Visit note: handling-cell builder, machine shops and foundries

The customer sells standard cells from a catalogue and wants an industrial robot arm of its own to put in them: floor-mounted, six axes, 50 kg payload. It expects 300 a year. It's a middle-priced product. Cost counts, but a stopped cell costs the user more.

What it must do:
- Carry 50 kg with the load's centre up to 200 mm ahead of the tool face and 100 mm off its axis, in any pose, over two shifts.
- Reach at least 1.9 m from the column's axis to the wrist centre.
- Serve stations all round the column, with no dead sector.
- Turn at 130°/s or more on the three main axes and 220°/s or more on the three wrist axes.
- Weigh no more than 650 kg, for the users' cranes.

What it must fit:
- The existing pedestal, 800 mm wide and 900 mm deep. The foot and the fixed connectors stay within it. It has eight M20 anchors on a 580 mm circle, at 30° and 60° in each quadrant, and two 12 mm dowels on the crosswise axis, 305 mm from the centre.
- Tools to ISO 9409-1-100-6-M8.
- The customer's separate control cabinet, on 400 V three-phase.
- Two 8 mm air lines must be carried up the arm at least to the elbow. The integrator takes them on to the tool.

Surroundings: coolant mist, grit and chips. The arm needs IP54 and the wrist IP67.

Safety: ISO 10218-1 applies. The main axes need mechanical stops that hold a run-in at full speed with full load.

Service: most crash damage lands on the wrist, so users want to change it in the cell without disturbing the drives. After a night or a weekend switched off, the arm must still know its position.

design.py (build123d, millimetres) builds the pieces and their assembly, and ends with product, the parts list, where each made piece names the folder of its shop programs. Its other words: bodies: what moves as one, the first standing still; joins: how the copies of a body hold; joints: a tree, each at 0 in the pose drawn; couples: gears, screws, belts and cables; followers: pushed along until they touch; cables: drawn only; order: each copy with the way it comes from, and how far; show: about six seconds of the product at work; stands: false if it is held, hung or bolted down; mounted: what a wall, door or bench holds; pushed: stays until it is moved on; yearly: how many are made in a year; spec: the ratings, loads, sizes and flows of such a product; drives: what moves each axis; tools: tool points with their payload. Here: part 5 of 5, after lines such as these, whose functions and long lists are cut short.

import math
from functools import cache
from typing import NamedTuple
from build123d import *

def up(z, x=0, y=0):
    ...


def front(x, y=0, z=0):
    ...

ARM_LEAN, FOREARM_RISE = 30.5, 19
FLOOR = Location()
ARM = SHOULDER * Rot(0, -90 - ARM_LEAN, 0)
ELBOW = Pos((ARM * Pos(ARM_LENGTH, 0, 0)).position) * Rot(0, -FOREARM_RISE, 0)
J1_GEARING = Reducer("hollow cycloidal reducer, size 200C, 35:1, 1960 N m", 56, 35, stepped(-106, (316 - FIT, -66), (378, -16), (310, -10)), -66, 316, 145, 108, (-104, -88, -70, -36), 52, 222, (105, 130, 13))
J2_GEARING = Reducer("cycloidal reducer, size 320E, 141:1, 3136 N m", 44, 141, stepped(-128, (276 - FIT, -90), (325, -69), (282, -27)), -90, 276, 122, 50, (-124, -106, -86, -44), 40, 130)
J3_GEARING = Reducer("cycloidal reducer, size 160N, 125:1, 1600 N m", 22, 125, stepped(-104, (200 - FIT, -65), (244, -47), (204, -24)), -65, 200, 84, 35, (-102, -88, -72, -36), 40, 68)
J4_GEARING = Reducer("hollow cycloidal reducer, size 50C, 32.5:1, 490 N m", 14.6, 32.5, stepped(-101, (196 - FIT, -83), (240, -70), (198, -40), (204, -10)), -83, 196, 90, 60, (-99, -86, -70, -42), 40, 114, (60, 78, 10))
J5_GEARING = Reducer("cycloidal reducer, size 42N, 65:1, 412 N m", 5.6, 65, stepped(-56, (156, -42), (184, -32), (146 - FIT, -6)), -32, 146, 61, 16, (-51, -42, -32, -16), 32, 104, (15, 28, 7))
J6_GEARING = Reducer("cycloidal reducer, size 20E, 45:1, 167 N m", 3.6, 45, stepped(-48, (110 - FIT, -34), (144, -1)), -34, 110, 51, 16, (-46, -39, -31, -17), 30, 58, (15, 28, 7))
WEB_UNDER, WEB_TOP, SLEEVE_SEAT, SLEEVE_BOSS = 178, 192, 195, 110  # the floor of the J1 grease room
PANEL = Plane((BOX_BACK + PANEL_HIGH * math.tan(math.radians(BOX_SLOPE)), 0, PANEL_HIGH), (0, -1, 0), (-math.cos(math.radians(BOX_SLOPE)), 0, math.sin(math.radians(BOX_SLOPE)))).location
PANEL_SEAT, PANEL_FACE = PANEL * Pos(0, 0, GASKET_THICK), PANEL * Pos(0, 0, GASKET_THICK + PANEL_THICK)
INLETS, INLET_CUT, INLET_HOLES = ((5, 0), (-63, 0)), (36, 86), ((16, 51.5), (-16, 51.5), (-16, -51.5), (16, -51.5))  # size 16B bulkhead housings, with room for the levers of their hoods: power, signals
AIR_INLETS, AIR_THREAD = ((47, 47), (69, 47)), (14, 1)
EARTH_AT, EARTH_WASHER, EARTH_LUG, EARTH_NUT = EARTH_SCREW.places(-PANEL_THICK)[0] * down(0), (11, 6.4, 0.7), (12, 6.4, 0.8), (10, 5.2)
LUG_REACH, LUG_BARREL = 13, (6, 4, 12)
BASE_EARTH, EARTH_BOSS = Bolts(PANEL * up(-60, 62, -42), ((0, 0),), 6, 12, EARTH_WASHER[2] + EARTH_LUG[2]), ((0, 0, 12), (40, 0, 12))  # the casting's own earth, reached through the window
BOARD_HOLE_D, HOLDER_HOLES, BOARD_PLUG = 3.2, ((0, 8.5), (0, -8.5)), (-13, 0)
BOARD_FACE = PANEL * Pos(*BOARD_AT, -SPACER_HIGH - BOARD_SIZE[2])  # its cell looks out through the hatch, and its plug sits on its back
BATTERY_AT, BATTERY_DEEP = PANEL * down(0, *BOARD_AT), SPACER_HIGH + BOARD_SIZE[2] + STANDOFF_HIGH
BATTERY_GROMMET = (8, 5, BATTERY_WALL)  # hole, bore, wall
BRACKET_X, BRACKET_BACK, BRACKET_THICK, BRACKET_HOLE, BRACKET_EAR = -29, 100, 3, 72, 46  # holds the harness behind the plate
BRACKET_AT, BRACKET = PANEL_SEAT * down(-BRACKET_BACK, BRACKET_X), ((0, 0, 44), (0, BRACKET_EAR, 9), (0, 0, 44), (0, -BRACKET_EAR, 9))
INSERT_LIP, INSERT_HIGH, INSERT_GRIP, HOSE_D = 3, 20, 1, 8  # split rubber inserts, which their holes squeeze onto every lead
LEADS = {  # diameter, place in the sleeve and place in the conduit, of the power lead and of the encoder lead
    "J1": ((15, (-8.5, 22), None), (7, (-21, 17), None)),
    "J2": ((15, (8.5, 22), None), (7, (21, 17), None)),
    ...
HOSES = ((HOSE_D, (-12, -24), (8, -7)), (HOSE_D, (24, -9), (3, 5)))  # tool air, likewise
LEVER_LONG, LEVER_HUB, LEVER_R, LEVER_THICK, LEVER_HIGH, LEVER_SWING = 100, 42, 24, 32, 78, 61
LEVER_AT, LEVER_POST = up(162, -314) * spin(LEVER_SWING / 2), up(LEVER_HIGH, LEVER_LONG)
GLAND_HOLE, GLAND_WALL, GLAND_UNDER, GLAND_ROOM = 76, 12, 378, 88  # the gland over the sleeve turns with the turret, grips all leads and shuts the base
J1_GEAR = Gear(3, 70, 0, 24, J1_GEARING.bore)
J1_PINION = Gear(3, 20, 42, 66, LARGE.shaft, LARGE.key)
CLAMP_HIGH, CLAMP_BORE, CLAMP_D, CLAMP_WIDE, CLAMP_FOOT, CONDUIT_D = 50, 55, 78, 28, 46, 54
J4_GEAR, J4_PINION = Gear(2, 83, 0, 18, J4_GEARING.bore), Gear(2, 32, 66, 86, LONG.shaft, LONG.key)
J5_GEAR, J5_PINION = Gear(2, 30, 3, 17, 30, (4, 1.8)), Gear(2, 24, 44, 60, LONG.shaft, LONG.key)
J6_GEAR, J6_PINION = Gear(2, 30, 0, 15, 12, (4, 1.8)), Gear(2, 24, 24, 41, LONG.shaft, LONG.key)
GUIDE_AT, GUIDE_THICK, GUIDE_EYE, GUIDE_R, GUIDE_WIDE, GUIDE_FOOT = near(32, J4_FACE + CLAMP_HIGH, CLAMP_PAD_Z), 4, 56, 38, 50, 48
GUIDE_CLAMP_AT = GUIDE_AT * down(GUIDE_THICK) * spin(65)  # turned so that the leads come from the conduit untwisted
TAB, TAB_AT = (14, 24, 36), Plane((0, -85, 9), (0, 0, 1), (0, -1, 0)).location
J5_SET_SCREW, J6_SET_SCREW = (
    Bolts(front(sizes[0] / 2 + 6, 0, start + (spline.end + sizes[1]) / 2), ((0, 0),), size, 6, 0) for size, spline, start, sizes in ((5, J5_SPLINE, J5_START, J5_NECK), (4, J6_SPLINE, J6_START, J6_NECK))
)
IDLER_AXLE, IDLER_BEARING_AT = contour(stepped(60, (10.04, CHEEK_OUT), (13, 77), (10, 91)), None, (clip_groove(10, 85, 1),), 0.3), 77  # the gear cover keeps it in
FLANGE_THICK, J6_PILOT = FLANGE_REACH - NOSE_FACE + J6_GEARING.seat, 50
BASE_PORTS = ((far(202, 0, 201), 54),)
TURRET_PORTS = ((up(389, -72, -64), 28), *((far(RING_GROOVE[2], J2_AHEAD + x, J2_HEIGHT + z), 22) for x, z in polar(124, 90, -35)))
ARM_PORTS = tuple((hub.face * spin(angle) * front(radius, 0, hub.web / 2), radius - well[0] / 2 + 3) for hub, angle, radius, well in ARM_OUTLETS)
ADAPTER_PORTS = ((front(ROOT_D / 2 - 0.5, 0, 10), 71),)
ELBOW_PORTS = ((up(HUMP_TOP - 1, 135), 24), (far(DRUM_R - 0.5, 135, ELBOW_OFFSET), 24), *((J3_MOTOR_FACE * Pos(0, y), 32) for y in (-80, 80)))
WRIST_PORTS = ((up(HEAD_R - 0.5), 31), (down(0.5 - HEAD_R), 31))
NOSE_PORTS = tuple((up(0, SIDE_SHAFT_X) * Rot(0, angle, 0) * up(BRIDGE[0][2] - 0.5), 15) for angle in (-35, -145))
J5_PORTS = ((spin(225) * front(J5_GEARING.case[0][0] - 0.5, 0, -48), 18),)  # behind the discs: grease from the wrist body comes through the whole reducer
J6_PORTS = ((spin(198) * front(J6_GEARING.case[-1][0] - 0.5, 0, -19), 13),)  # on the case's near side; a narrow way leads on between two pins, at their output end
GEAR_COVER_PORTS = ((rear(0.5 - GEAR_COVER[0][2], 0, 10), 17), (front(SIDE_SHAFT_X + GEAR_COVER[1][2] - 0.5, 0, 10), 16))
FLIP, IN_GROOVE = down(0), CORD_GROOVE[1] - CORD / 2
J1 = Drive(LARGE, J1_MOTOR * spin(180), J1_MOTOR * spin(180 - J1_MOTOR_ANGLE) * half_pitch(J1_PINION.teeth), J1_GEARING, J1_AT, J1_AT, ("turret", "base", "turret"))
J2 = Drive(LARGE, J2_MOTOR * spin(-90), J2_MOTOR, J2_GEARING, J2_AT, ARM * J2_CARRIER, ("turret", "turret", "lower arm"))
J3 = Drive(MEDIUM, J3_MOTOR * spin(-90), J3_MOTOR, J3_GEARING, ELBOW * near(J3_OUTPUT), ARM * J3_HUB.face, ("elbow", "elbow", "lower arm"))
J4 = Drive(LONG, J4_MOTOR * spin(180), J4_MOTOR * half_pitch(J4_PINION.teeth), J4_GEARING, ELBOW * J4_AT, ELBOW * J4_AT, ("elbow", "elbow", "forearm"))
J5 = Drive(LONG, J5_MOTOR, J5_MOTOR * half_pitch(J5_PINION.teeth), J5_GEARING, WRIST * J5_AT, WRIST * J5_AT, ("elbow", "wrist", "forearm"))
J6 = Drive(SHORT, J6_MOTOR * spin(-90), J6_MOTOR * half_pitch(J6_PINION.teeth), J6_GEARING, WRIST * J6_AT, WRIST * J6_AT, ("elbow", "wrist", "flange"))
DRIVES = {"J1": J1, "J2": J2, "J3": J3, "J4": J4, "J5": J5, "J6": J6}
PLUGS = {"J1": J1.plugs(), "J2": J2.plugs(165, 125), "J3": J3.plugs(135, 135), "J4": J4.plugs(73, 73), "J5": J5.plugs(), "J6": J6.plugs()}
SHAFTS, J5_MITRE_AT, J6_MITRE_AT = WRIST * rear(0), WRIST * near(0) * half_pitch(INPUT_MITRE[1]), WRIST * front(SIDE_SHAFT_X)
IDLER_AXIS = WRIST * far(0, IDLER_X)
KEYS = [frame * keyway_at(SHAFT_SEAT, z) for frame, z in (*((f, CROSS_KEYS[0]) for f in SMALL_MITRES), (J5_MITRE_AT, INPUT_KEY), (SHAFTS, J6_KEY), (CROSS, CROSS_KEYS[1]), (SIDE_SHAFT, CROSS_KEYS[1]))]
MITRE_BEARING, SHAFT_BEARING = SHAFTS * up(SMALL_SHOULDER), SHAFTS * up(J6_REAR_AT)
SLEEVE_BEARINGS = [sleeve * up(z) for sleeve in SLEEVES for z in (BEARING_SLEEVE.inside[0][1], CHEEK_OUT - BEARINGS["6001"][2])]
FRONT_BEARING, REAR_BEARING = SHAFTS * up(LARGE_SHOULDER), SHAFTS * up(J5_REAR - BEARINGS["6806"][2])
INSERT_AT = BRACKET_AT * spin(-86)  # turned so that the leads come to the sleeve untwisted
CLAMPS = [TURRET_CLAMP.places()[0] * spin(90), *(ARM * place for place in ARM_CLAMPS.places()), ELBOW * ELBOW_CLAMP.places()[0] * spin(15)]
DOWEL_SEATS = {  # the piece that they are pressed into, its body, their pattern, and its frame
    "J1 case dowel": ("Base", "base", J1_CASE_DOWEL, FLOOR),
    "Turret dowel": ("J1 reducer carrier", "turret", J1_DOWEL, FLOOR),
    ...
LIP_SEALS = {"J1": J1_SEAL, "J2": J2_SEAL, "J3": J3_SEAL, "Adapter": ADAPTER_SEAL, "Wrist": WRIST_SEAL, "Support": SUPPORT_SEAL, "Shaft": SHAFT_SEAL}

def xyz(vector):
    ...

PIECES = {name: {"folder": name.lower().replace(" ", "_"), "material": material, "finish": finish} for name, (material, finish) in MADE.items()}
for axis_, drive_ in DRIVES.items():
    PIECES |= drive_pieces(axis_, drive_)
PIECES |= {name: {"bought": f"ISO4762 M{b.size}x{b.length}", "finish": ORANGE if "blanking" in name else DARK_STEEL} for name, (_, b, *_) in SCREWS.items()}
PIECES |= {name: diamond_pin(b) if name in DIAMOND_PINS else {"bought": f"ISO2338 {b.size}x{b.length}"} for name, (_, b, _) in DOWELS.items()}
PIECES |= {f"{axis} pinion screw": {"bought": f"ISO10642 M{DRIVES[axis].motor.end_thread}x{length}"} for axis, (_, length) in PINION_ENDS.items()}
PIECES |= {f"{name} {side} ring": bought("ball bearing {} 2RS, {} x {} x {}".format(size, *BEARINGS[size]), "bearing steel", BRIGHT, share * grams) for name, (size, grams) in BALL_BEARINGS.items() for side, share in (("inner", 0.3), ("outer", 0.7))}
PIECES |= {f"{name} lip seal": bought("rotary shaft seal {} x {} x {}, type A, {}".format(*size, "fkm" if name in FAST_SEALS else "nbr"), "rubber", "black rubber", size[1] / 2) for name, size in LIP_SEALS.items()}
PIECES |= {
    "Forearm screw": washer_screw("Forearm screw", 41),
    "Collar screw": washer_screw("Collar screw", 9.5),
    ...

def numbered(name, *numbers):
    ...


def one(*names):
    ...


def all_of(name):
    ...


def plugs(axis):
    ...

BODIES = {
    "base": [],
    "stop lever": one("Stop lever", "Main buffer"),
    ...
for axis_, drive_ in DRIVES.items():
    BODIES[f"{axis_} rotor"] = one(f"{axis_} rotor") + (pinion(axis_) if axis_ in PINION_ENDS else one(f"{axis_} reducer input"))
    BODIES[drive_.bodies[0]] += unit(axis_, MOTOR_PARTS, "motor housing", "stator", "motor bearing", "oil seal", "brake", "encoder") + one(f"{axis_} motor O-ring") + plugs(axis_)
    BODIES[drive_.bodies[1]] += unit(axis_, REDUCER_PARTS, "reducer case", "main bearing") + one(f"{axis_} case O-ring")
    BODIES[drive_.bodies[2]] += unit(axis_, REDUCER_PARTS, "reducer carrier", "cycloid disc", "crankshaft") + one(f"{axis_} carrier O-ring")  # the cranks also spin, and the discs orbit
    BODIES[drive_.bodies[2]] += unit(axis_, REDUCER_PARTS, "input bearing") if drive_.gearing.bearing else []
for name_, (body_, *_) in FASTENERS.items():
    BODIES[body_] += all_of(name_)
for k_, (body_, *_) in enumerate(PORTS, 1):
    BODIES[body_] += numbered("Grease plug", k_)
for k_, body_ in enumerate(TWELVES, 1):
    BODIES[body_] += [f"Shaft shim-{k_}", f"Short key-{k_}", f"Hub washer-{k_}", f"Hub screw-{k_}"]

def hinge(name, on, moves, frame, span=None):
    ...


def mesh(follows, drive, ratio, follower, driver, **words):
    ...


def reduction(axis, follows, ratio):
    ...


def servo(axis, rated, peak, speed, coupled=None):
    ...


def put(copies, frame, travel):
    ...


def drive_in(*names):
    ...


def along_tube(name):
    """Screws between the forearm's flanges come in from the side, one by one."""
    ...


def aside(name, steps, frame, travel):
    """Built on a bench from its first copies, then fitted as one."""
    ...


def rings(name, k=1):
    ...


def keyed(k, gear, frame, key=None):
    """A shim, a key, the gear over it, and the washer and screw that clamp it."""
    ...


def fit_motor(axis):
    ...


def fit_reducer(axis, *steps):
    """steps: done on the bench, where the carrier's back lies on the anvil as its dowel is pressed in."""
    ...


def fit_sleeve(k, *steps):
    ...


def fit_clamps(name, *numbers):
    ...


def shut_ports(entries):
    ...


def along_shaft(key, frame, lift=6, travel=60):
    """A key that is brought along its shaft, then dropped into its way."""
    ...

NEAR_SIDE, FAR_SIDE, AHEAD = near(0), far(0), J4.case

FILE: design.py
SHAFT_BENCH = [
    one("J5 tube"), put("Web circlip-2", AHEAD, 60), put(rings("Tube bearing", 2), AHEAD, 60), put("Web circlip-1", AHEAD, 45),
    *aside("J6 shaft", [one("J6 shaft"), put(rings("Nose bearing", 2), AHEAD, 50), put("Shaft snap ring-2", AHEAD, 45)], AHEAD, 730), put("Bore snap ring-1", AHEAD, 45), put("Shaft lip seal-2", AHEAD, 40), put(rings("Shaft bearing"), SHAFTS, 30),
    put("J6 coupling-1", AHEAD, 30), put("J6 set screw-1", SHAFTS * J6_SET_SCREW.face, 10), put("J5 coupling-1", AHEAD, 80), put("J5 set screw-1", SHAFTS * J5_SET_SCREW.face, 10),
]  # fmt: skip
STUB_BENCH = [
    one("J5 stub"), put(rings("Front bearing"), AHEAD, 55), put(rings("Tube bearing"), SHAFTS, 80), put("Tube shim-1", AHEAD, 40), put("Short key-9", SHAFTS * front(0), 10), put("Backing ring-1", AHEAD, 40),
    put("Tube mitre gear-1", AHEAD, 40), put("Tube shim-2", AHEAD, 20), put("Tube circlip-1", AHEAD, 20),
    *aside("J6 stub", [one("J6 stub"), put(rings("Mitre bearing"), AHEAD, 20), *keyed(1, "Small mitre gear-1", AHEAD)], AHEAD, 180),
    put("Wave washer-1", SHAFTS, 50), put(rings("Nose bearing"), SHAFTS, 50), put("Shaft snap ring-1", SHAFTS, 45), put("Shaft lip seal-1", SHAFTS, 40),
]  # fmt: skip
WRIST_BENCH = [
    one("Wrist body"), *aside("stubs", STUB_BENCH, SHAFTS, 190), put("Bearing shim-1", SHAFTS, 95), put("Bore circlip-1", SHAFTS, 95), put("Wrist lip seal-1", SHAFTS, 80), *shut_ports(WRIST_PORTS), put("Sleeve O-ring-1", FAR_SIDE, 10),
    *aside("tilt housing", [one("Tilt housing"), put("Support lip seal-1", FAR_SIDE, 30), put("Idler axle-1", FAR_SIDE, 20), *shut_ports(NOSE_PORTS)], AHEAD, 170),
    *fit_reducer("J5", *drive_in("Wrist dowel"), *keyed(5, "Input mitre gear-1", FAR_SIDE), *shut_ports(J5_PORTS)), *drive_in("J5 carrier screw", "J5 case screw"), put("Cover O-ring-1", NEAR_SIDE, 10), put("Round cover-1", NEAR_SIDE, 20), *drive_in("Round cover screw"),
    *fit_sleeve(1, put(rings("Support bearing"), NEAR_SIDE, 45)), *fit_sleeve(2), *drive_in("Cross sleeve screw", "Side sleeve screw"),
    *keyed(7, "Wrist gear-1", FAR_SIDE), *keyed(8, "Wrist gear-2", FAR_SIDE),
    *aside("idler", [one("Idler"), put(rings("Idler bearing"), FAR_SIDE, 15)], FAR_SIDE, 25), put("Idler circlip-1", FAR_SIDE, 8), put("Cover gasket-1", FAR_SIDE, 30), put("Gear cover-1", FAR_SIDE, 30), *drive_in("Gear cover screw"), *shut_ports(GEAR_COVER_PORTS),
    *fit_reducer("J6", *drive_in("Flange dowel"), *keyed(4, "Small mitre gear-4", SHAFTS), *shut_ports(J6_PORTS)), *drive_in("J6 case screw"), put("Tool flange-1", AHEAD, 20), *drive_in("Flange screw", "Collar dowel"), put("Collar O-ring-1", SHAFTS, 20),
]  # fmt: skip
ARM_BENCH = [
    one("Lower arm"), put(numbered("Core hole cap", 1, 2) + numbered("Stop pin", 1, 2), FAR_SIDE, 40), put("Shoulder stop pin-1", FAR_SIDE, 75), put(["Main buffer-2", *numbered("Buffer", 1, 2)], FAR_SIDE, 40), *shut_ports(ARM_PORTS),
]  # fmt: skip
ELBOW_BENCH = [
    one("Elbow housing"), put("J3 lip seal-1", FAR_SIDE, 25), *shut_ports(ELBOW_PORTS), *fit_reducer("J3", *drive_in("Elbow dowel")), *drive_in("J3 case screw"),
    *fit_motor("J3"), *drive_in("J3 motor screw"),
]  # fmt: skip
PANEL_BENCH = [
    one("Connector plate"), put(numbered("Air union", 1, 2), PANEL, 30), put(numbered("Inlet gasket", 1, 2), PANEL, 30), put(one("Power inlet", "Signal inlet"), PANEL, 30), *drive_in("Inlet screw", "Earth screw"),
    *(put(copy, EARTH_AT, 20) for copy in one("Earth washer", "Earth lug", "Earth nut")), put("Gasket-1", BATTERY_AT, 30),
    put(numbered("Spacer", 1, 2, 3, 4), BATTERY_AT, 15), put("Battery board-1", BATTERY_AT, 25), put(numbered("Standoff", 1, 2, 3, 4), BATTERY_AT, 25),
    *aside("battery case", [one("Battery case"), put("Case grommet-1", BATTERY_AT, 10)], BATTERY_AT, 40), put(numbered("Sealing washer", 1, 2, 3, 4), BATTERY_AT, 10), *drive_in("Battery case screw"),
    put(numbered("Pillar", 1, 2), BRACKET_AT, 20), *aside("bracket", [one("Cable bracket"), put("Cable clamp-1", BRACKET_AT, 20)], BRACKET_AT, 20), *drive_in("Bracket screw"),
    put("Lid gasket-1", PANEL, 40), put("Battery lid-1", PANEL, 40), *drive_in("Lid screw"),
]  # fmt: skip
ORDER = [
    {"put": one("Base")}, *aside("sleeve", [one("Cable sleeve"), put("Sleeve bush-1", FLIP, 20)], FLOOR, 90), *shut_ports(BASE_PORTS),
    put("Stop lever-1", FLOOR, 80), put("Pivot screw-1", FLOOR, 60), put("Main buffer-1", FLOOR, 50),
    *fit_reducer("J1", put("J1 gear-1", FLOOR, 30), *drive_in("J1 gear screw", "Turret dowel")), *drive_in("J1 case screw"),
    *aside("turret", [one("Turret"), put("J1 lip seal-1", FLIP, 80), put("J2 lip seal-1", FAR_SIDE, 30), *drive_in("Dog dowel"), put("Stop dog-1", FLIP, 20), *drive_in("Dog screw", "Dog bolt")], FLOOR, 180), *drive_in("Turret screw"),
    *shut_ports(TURRET_PORTS), *fit_reducer("J2", *drive_in("Shoulder dowel")), *drive_in("J2 case screw"), *fit_motor("J2"), *drive_in("J2 motor screw"),
    *fit_motor("J1"), *drive_in("J1 motor screw"), {"put": one("Turret cable clamp"), "path": [[0, 0, INSERT_HIGH + 5], [0, -100, 0]]}, *fit_clamps("Turret", 1),
    *drive_in("Zero block dowel", "Zero block diamond pin"), put("Stop bar-1", NEAR_SIDE, 40), put("Zero block-1", FLOOR, 20), *drive_in("Stop bar screw", "Zero block screw"),
    *aside("lower arm", ARM_BENCH, NEAR_SIDE, 100),
    put("Shoulder disc-1", NEAR_SIDE, 70), *drive_in("Inner shoulder screw", "Outer shoulder screw", "Shoulder blanking screw"),
    *aside("elbow", ELBOW_BENCH, FAR_SIDE, 100), put("Elbow disc-1", NEAR_SIDE, 60), *drive_in("Inner elbow screw", "Outer elbow screw", "Elbow blanking screw"),
    *fit_reducer("J4", put("J4 gear-1", SHAFTS, 40), *drive_in("J4 gear screw", "Adapter dowel")), *drive_in("J4 case screw"),
    *aside("adapter", [one("Forearm adapter"), put("Adapter lip seal-1", AHEAD, 50), *shut_ports(ADAPTER_PORTS), put("Zero tab-1", AHEAD * TAB_AT, 20), *drive_in("Zero tab screw", "Root dowel")], AHEAD, 30),
    put("Forearm tube-1", AHEAD, 30), *along_tube("Forearm screw"), *aside("shafts", SHAFT_BENCH, AHEAD, 800), put("Bore circlip-2", AHEAD, 120),
    put(rings("Rear bearing"), SHAFTS, 70), put("Tube shim-3", SHAFTS, 60), along_shaft("Long key-1", SHAFTS * front(0)), put("J5 gear-1", SHAFTS, 60), put("Tube circlip-2", SHAFTS, 40),
    *keyed(6, "J6 gear-1", SHAFTS, along_shaft("Short key-6", KEYS[5])), *aside("wrist", WRIST_BENCH, AHEAD, 60), *along_tube("Collar screw"),
    *drive_in("Plate dowel", "Plate diamond pin"), *aside("motor plate", [one("Motor plate"), put("Plate O-ring-1", AHEAD, 10)], SHAFTS, 30), *drive_in("Motor plate screw"), *fit_motor("J4"), *fit_motor("J5"), *fit_motor("J6"), *drive_in("Wrist motor screw"),
    put("Cable guide-1", AHEAD, 20), *drive_in("Guide screw"), put("Elbow cable clamp-1", FAR_SIDE, 20), *fit_clamps("Elbow", 4), *fit_clamps("Arm", 2, 3), *(put(plugs(axis), PLUGS[axis][0], 20) for axis in DRIVES),
    put("Earth washer-2", PANEL, 90), put("Earth lug-2", PANEL, 90), *drive_in("Base earth screw"), *aside("panel", PANEL_BENCH, PANEL, 130), *drive_in("Plate screw"),
    put("Bottom gasket-1", FLIP, 20), put("Bottom cover-1", FLIP, 20), *drive_in("Bottom screw"),  # once the harness is laid, with the robot on trestles
]  # fmt: skip


# ---------------------------------------------------------------- the harness
def via(body, frame, point, heading=None):
    """A point that a cable passes, and which way; without a heading it runs from its last point toward its next."""
    origin = (frame * Pos(point)).position
    return body, origin, heading and (frame * Pos(Vector(point) + heading)).position - origin


def cable(d, finish, points):
    headings = [heading or points[k + 1][1] - points[k - 1][1] for k, (_, _, heading) in enumerate(points)]
    return {"d": d, "finish": finish, "through": [[body, xyz(point), xyz(heading.normalized())] for (body, point, _), heading in zip(points, headings)]}


X, Y, Z = Vector(1, 0, 0), Vector(0, 1, 0), Vector(0, 0, 1)


def clamped(body, frame, heading):
    return [via(body, frame, (heading * x, 0, CLAMP_HIGH), heading * X) for x in (-CLAMP_WIDE / 2, CLAMP_WIDE / 2)]


CONDUIT = [  # its loops at shoulder and elbow are long enough for the whole of J2 and J3
    *clamped("turret", CLAMPS[0], -1), via("turret", FLOOR, (50, -304, 432), Vector(0.46, -0.88, 0.1)), via("lower arm", FLOOR, (133, -401, 672), Vector(-0.15, 0.48, 0.86)),
    *clamped("lower arm", CLAMPS[1], 1), *clamped("lower arm", CLAMPS[2], 1),
    via("lower arm", ARM, (895, -308, -16), Vector(1, 0.12, -0.38)), via("elbow", ELBOW, (95, -275, 203), Vector(0.62, 0.27, 0.72)), via("elbow", ELBOW, (205, -196, 296), Vector(0.58, 0.68, 0.45)), *clamped("elbow", CLAMPS[3], 1),
]  # fmt: skip


# From the clamp behind the plate the bundle lies loose, once round the base and up the sleeve, to the clamp in the turret. These 1.1 m share J1's
# half turn, at 165 degrees a metre; the loop also lets the plate be drawn out. From the sleeve's foot back to the clamp:
LOOP = [Vector(p) for p in ((0, 0, WEB_UNDER - 8), (0, -50, 92), (62, -104, 58), (152, -80, 50), (182, 5, 50), (146, 116, 54), (54, 160, 58), (-70, 126, 58), (-150, 80, 60), (INSERT_AT * up(INSERT_HIGH / 2)).position)]
LOOSE = [("base", LOOP[0], -Z), *(("base", point, after - before) for before, point, after in zip(LOOP, LOOP[1:], LOOP[2:]))]


def beside(path, u, v):
    """A bundle's points, so far to the side of its middle."""
    points, across = [], X
    for body, point, heading in path:
        ahead = heading.normalized()
        across = (across - ahead * across.dot(ahead)).normalized()
        points.append((body, point + across * u + ahead.cross(across) * v, heading))
    return points


def gripped(body, frame, wall, x, y):
    """A lead's way through a cable clamp."""
    return [via(body, frame, (x, y, (wall + side * INSERT_HIGH) / 2), Z) for side in (-1, 1)]


def up_the_base(inlet, depth, x, y):
    """From a connector through its clamp, round the loop, up the sleeve and through the turret's clamp."""
    loop = [(body, point, -heading) for body, point, heading in beside(LOOSE, x, -y)[::-1]]
    return [via("base", PANEL_FACE, (*inlet, -depth), -Z), *gripped("base", INSERT_AT, BRACKET_THICK, x, y), *loop, *gripped("turret", up(GLAND_UNDER), GLAND_WALL, x, y)]


def to_motor(axis, k):
    """The last stretch of a motor's power lead (k = 0) or encoder lead (k = 1), and its plug."""
    step = 14 * k
    routes = {
        "J1": [via("turret", FLOOR, p) for p in (((-25, 25, 435), (-90, 52, 484)), ((-67, 36, 443), (-79, 61, 471), (-84, 100, 517)))[k]],
        "J2": [via("turret", FLOOR, p) for p in (((-25, 2, 470), (-93, 25, 486), (-132, 93, 440), (-106, 210, 412)), ((-15, -4, 440), (-71, 23, 446), (-87, 134, 443), (-44, 250, 448), (125, 228, 446)))[k]],
        "J3": [via("elbow", ELBOW, p) for p in ((110, 165 + step, 215), (-40, 135 + step, 102), (-135 - step, 80, 10), (-140 - step, 58, -75 - step))],
        "J4": [via("elbow", ELBOW, (90, 130, 300 + step)), via("elbow", ELBOW, (20 - step, 70, 262.5), -Y), via("elbow", ELBOW, (15 - 2 * step, -35, 262.5), -Y)],
        "J5": [via("elbow", ELBOW, (100, 142, 240 + 2 * step))],
        "J6": [via("elbow", ELBOW, (115, 145 + step, 190)), via("elbow", ELBOW, (52 - step, 75, 114), -Y), via("elbow", ELBOW, (45 - step, -25 + 3 * step, 118), -Y)],
    }
    plug = DRIVES[axis].motor.plugs[k]
    return [*routes[axis], via(DRIVES[axis].bodies[0], PLUGS[axis][k], (plug.long - plug.d / 2, 0, plug.high), -X)]


def out_of_conduit(u, v):
    clamp = gripped("elbow", ELBOW * GUIDE_CLAMP_AT, GUIDE_THICK, u, v)
    offset = clamp[-1][1] - gripped("elbow", ELBOW * GUIDE_CLAMP_AT, GUIDE_THICK, 0, 0)[-1][1]
    body, point, heading = via("elbow", ELBOW, (195, 112, 335), Vector(-1, 0.5, -0.45))
    return [*beside(CONDUIT, u, v), *clamp, (body, point + offset, heading)]


SPARE_HOSE = (  # the length that hangs under the elbow until a tool takes it
    ((200, 142, 240), (204, 108, 120), (193, 72, 35), (152, 50, -35), (108, 40, -80), (55, 25, -102), (10, 30, -94), (8, 58, -104), (60, 66, -106), (110, 64, -86), (158, 62, -77)),
    ((178, 146, 240), (168, 114, 115), (142, 36, -12), (100, -24, -58), (55, -34, -88), (22, -12, -104), (56, 10, -118), (118, 24, -100), (166, 44, -74)),
)
EARTH_LOOP = (((INLETS[0][0] + 10, -26, -16), -Z), ((25, -8, -110), -Z), ((25, -26, -130), -Y), ((22, -44, -110), Z), ((12, -48, -46), Z), ((30, -48, -28), X))  # the base's earth wire, long enough to follow the plate

# The cabinet stands apart and holds the six drives, the 24 V supply and the two-channel stop circuit, which takes the torque off the drives and drops the brakes.
# 400 V three-phase from the drives, power inlet: J1 and J2 14 A, 36 A peak, on 40 A poles, in 4 x 4 mm2, to M40 plugs; J3 9.5 A, 28 A peak, on 40 A poles, in 4 x 2.5 mm2;
# J4 4 A, 12 A peak, on 40 A poles, and J5 likewise and J6 3 A, 9 A peak, on 16 A poles, in 4 x 1.5 mm2; J3 to J6 to M23 plugs.
# 24 V, 6 A from the cabinet, signal inlet: one brake output a drive, 1.2 A at most, on a screened pair in each orange lead.
# 5 V, 1.5 A from the drives, signal inlet: each encoder and winding sensor on its own drive's feedback input, by its green lead; with the brakes, 48 poles and 12 screens.
# 3.6 V, 0.36 mA from the cell on the battery board: keeps the encoders' turn counts, by a pair in each green lead; its capacitor stands in for five minutes.
# Protective earth: from the power inlet to a lug on the plate and one in the base, and to each motor, and so to its link, in its orange lead.
# Each orange lead is drawn to the power inlet with its brake pair, and the cell's pairs to the signal inlet as one grey lead
POLES = {"J1": -20, "J2": 20, "J3": 0, "J4": 20, "J5": -20, "J6": 0}  # the height at which each lead meets its inlet
CABLES = [cable(CONDUIT_D, "black plastic", CONDUIT)]
for row_, (axis_, leads_) in enumerate(LEADS.items()):
    for k_, (d_, sleeve_, conduit_) in enumerate(leads_):
        inlet_ = (INLETS[k_][0] + (8, -8)[row_ // 3], POLES[axis_])
        CABLES.append(cable(d_, ("#e8641b plastic", "#3fa535 plastic")[k_], up_the_base(inlet_, 16, *sleeve_) + (out_of_conduit(*conduit_) if conduit_ else []) + to_motor(axis_, k_)))
for union_, (d_, sleeve_, conduit_), spare_ in zip(AIR_INLETS, HOSES, SPARE_HOSE):
    CABLES.append(cable(d_, "#3b6fc4 plastic", [*up_the_base(union_, 22, *sleeve_), *out_of_conduit(*conduit_), *(via("elbow", ELBOW, p) for p in spare_[:-1]), via("elbow", ELBOW, spare_[-1], X)]))
CABLES += [
    cable(4, "#b5c42a plastic", [via("base", PANEL_FACE, (INLETS[0][0], -26, -16), -Z), via("base", PANEL_FACE, (24, -42, -40), Vector(1, -0.6, 0)), via("base", EARTH_AT * up(EARTH_WASHER[2]), (-LUG_REACH, 0, LUG_BARREL[2]), -Z)]),
    cable(4, "#b5c42a plastic", [*(via("base", PANEL_FACE, *p) for p in EARTH_LOOP), via("base", BASE_EARTH.face * up(EARTH_WASHER[2]), (-LUG_REACH, 0, LUG_BARREL[2]), -Z)]),
    cable(BATTERY_GROMMET[1], "grey plastic", [via("base", BOARD_FACE, (*BOARD_PLUG, -6), -Z), via("base", BATTERY_AT, (*BOARD_PLUG, BATTERY_DEEP + 6), Z), via("base", PANEL_FACE, (-10, 33, -80), Vector(-1, 0.1, 0)), via("base", PANEL_FACE, (INLETS[1][0], 33, -16), Z)]),
]

product = {
    "name": "Six-axis industrial robot arm, 50 kg",
    "yearly": 300,
    "pieces": PIECES,
    "bodies": BODIES,
    "joins": [
        ["Cable sleeve-1", "Base-1", "press"],
        ["Sleeve bush-1", "Cable sleeve-1", "press"],
        ["Cable clamp-1", "Cable bracket-1", "press"],
        ["Turret cable clamp-1", "Turret-1", "press"],
        ["Elbow cable clamp-1", "Cable guide-1", "press"],
        ["Idler axle-1", "Tilt housing-1", "press"],
        ["Idler bearing outer ring-1", "Idler-1", "press"],
        ["Support bearing inner ring-1", "Bearing sleeve-1", "press"],
        ["Support bearing outer ring-1", "Tilt housing-1", "press"],
        *([dowel, f"{seat}-1", "press"] for name, (seat, *_) in DOWEL_SEATS.items() for dowel in all_of(name)),
        *([f"{name} lip seal-1", f"{seat}-1", "press"] for name, seat in zip(LIP_SEALS, ("Turret", "Turret", "Elbow housing", "Forearm adapter", "Wrist body", "Tilt housing", "J5 stub"))),
        ["Shaft lip seal-2", "J5 tube-1", "press"],
        ["Main buffer-1", "Stop lever-1", "press"],
        ["Main buffer-2", "Shoulder stop pin-1", "press"],
        *([copy, "Lower arm-1", "press"] for copy in numbered("Core hole cap", 1, 2) + numbered("Stop pin", 1, 2) + one("Shoulder stop pin")),
        *([f"Buffer-{k}", f"Stop pin-{k}", "press"] for k in (1, 2)),
    ],
    "joints": [
        hinge("J1", "base", "turret", J1.case, [-180, 180]),
        hinge("J2", "turret", "lower arm", J2.case, [-135 - ARM_LEAN, 90 - ARM_LEAN]),
        hinge("J3", "lower arm", "elbow", J3.case, [ARM_LEAN - FOREARM_RISE - 80, ARM_LEAN - FOREARM_RISE + 170]),
        hinge("J4", "elbow", "forearm", J4.case, [-190, 190]),
        hinge("J5", "forearm", "wrist", J5.case, [-125, 125]),
        hinge("J6", "wrist", "flange", J6.case, [-360, 360]),
        hinge("stop lever", "base", "stop lever", LEVER_AT, [-LEVER_SWING, 0]),
        *(hinge(f"{axis} rotor", drive.bodies[0], f"{axis} rotor", drive.rotor) for axis, drive in DRIVES.items()),
        hinge("J1 input", "turret", "J1 input", J1.case),
        hinge("J4 input", "elbow", "J4 input", J4.case),
        hinge("J5 input", "wrist", "J5 input", J5.case),
        hinge("J6 input", "wrist", "J6 input", J6.case),
        hinge("J5 tube", "elbow", "J5 tube", FRONT_BEARING * FLIP),  # its bearings sit in the wrist body, the forearm and J4's input, on the same axis
        hinge("J6 shaft", "elbow", "J6 shaft", MITRE_BEARING * FLIP),  # its bearings sit in the J5 tube
        hinge("cross shaft", "wrist", "cross shaft", SLEEVE_BEARINGS[1]),  # its bearings sit in the wrist body's sleeve, on the J5 axis
        hinge("idler", "wrist", "idler", IDLER_AXIS * up(IDLER_BEARING_AT)),
        hinge("side shaft", "wrist", "side shaft", SLEEVE_BEARINGS[3]),
    ],
    "couples": [
        reduction("J1", "J1 input", J1_GEARING.ratio - 1),
        mesh("J1 rotor", "J1 input", J1_GEAR.teeth / J1_PINION.teeth, "J1 pinion-1", "J1 gear-1"),
        reduction("J2", "J2 rotor", J2_GEARING.ratio),
        reduction("J3", "J3 rotor", -J3_GEARING.ratio),
        reduction("J4", "J4 input", J4_GEARING.ratio),
        mesh("J4 rotor", "J4 input", -J4_GEAR.teeth / J4_PINION.teeth, "J4 pinion-1", "J4 gear-1"),
        reduction("J5", "J5 input", -J5_GEARING.ratio),
        mesh("J5 tube", "J5 input", 1 / J5_GEARING.ratio - 1, "Tube mitre gear-1", "Input mitre gear-1"),  # 1:1, less the tilt of the case that the input is counted from; the tube also turns with J4
        mesh("J5 rotor", "J5 tube", -J5_GEAR.teeth / J5_PINION.teeth, "J5 pinion-1", "J5 gear-1"),
        reduction("J6", "J6 input", J6_GEARING.ratio),
        mesh("side shaft", "J6 input", -1, "Small mitre gear-3", "Small mitre gear-4"),
        mesh("idler", "side shaft", -1, "Idler-1", "Wrist gear-2"),
        mesh("cross shaft", "idler", -1, "Wrist gear-1", "Idler-1"),
        mesh("J6 shaft", "cross shaft", 1, "Small mitre gear-1", "Small mitre gear-2"),  # the shaft also turns with J4 and J5
        mesh("J6 rotor", "J6 shaft", -J6_GEAR.teeth / J6_PINION.teeth, "J6 pinion-1", "J6 gear-1"),
    ],
    "followers": [{"joint": "stop lever", "between": ["Main buffer-1", "Stop dog-1"], "pushed": True}],
    "drives": [servo("J1", 1900, 4900, 175), servo("J2", 3100, 6000, 150), servo("J3", 1400, 3200, 175), servo("J4", 300, 800, 250), servo("J5", 280, 750, 250, "J4"), servo("J6", 130, 380, 355, "J5")],  # J6's motor follows J4 as well as J5
    "tools": [{"on": "Tool flange-1", "at": xyz((J6.carrier * up(FLANGE_THICK)).position), "payload_kg": 50}],
    "cables": CABLES,
    "order": ORDER,
    "show": [
        {"move": {"J1": -40, "J2": -65, "J3": 20, "J5": 60}, "seconds": 1.4},
        {"move": {"J2": -25, "J3": 5, "J5": 85}, "seconds": 0.7},
        {"move": {"J1": 60, "J4": 90, "J5": -45, "J6": 180}, "seconds": 1.4},
        {"move": {"J2": -60, "J3": 15, "J4": 0, "J5": 62, "J6": 360}, "seconds": 1.2},
        {"move": dict.fromkeys(DRIVES, 0), "seconds": 1.5},
    ],
    "spec": {"grams": 535000, "volts": 400, "ip": 54, "mates": [["Tool flange-1", "PCD 100"]]},
    "stands": False,
    "mounted": one("Base"),
}
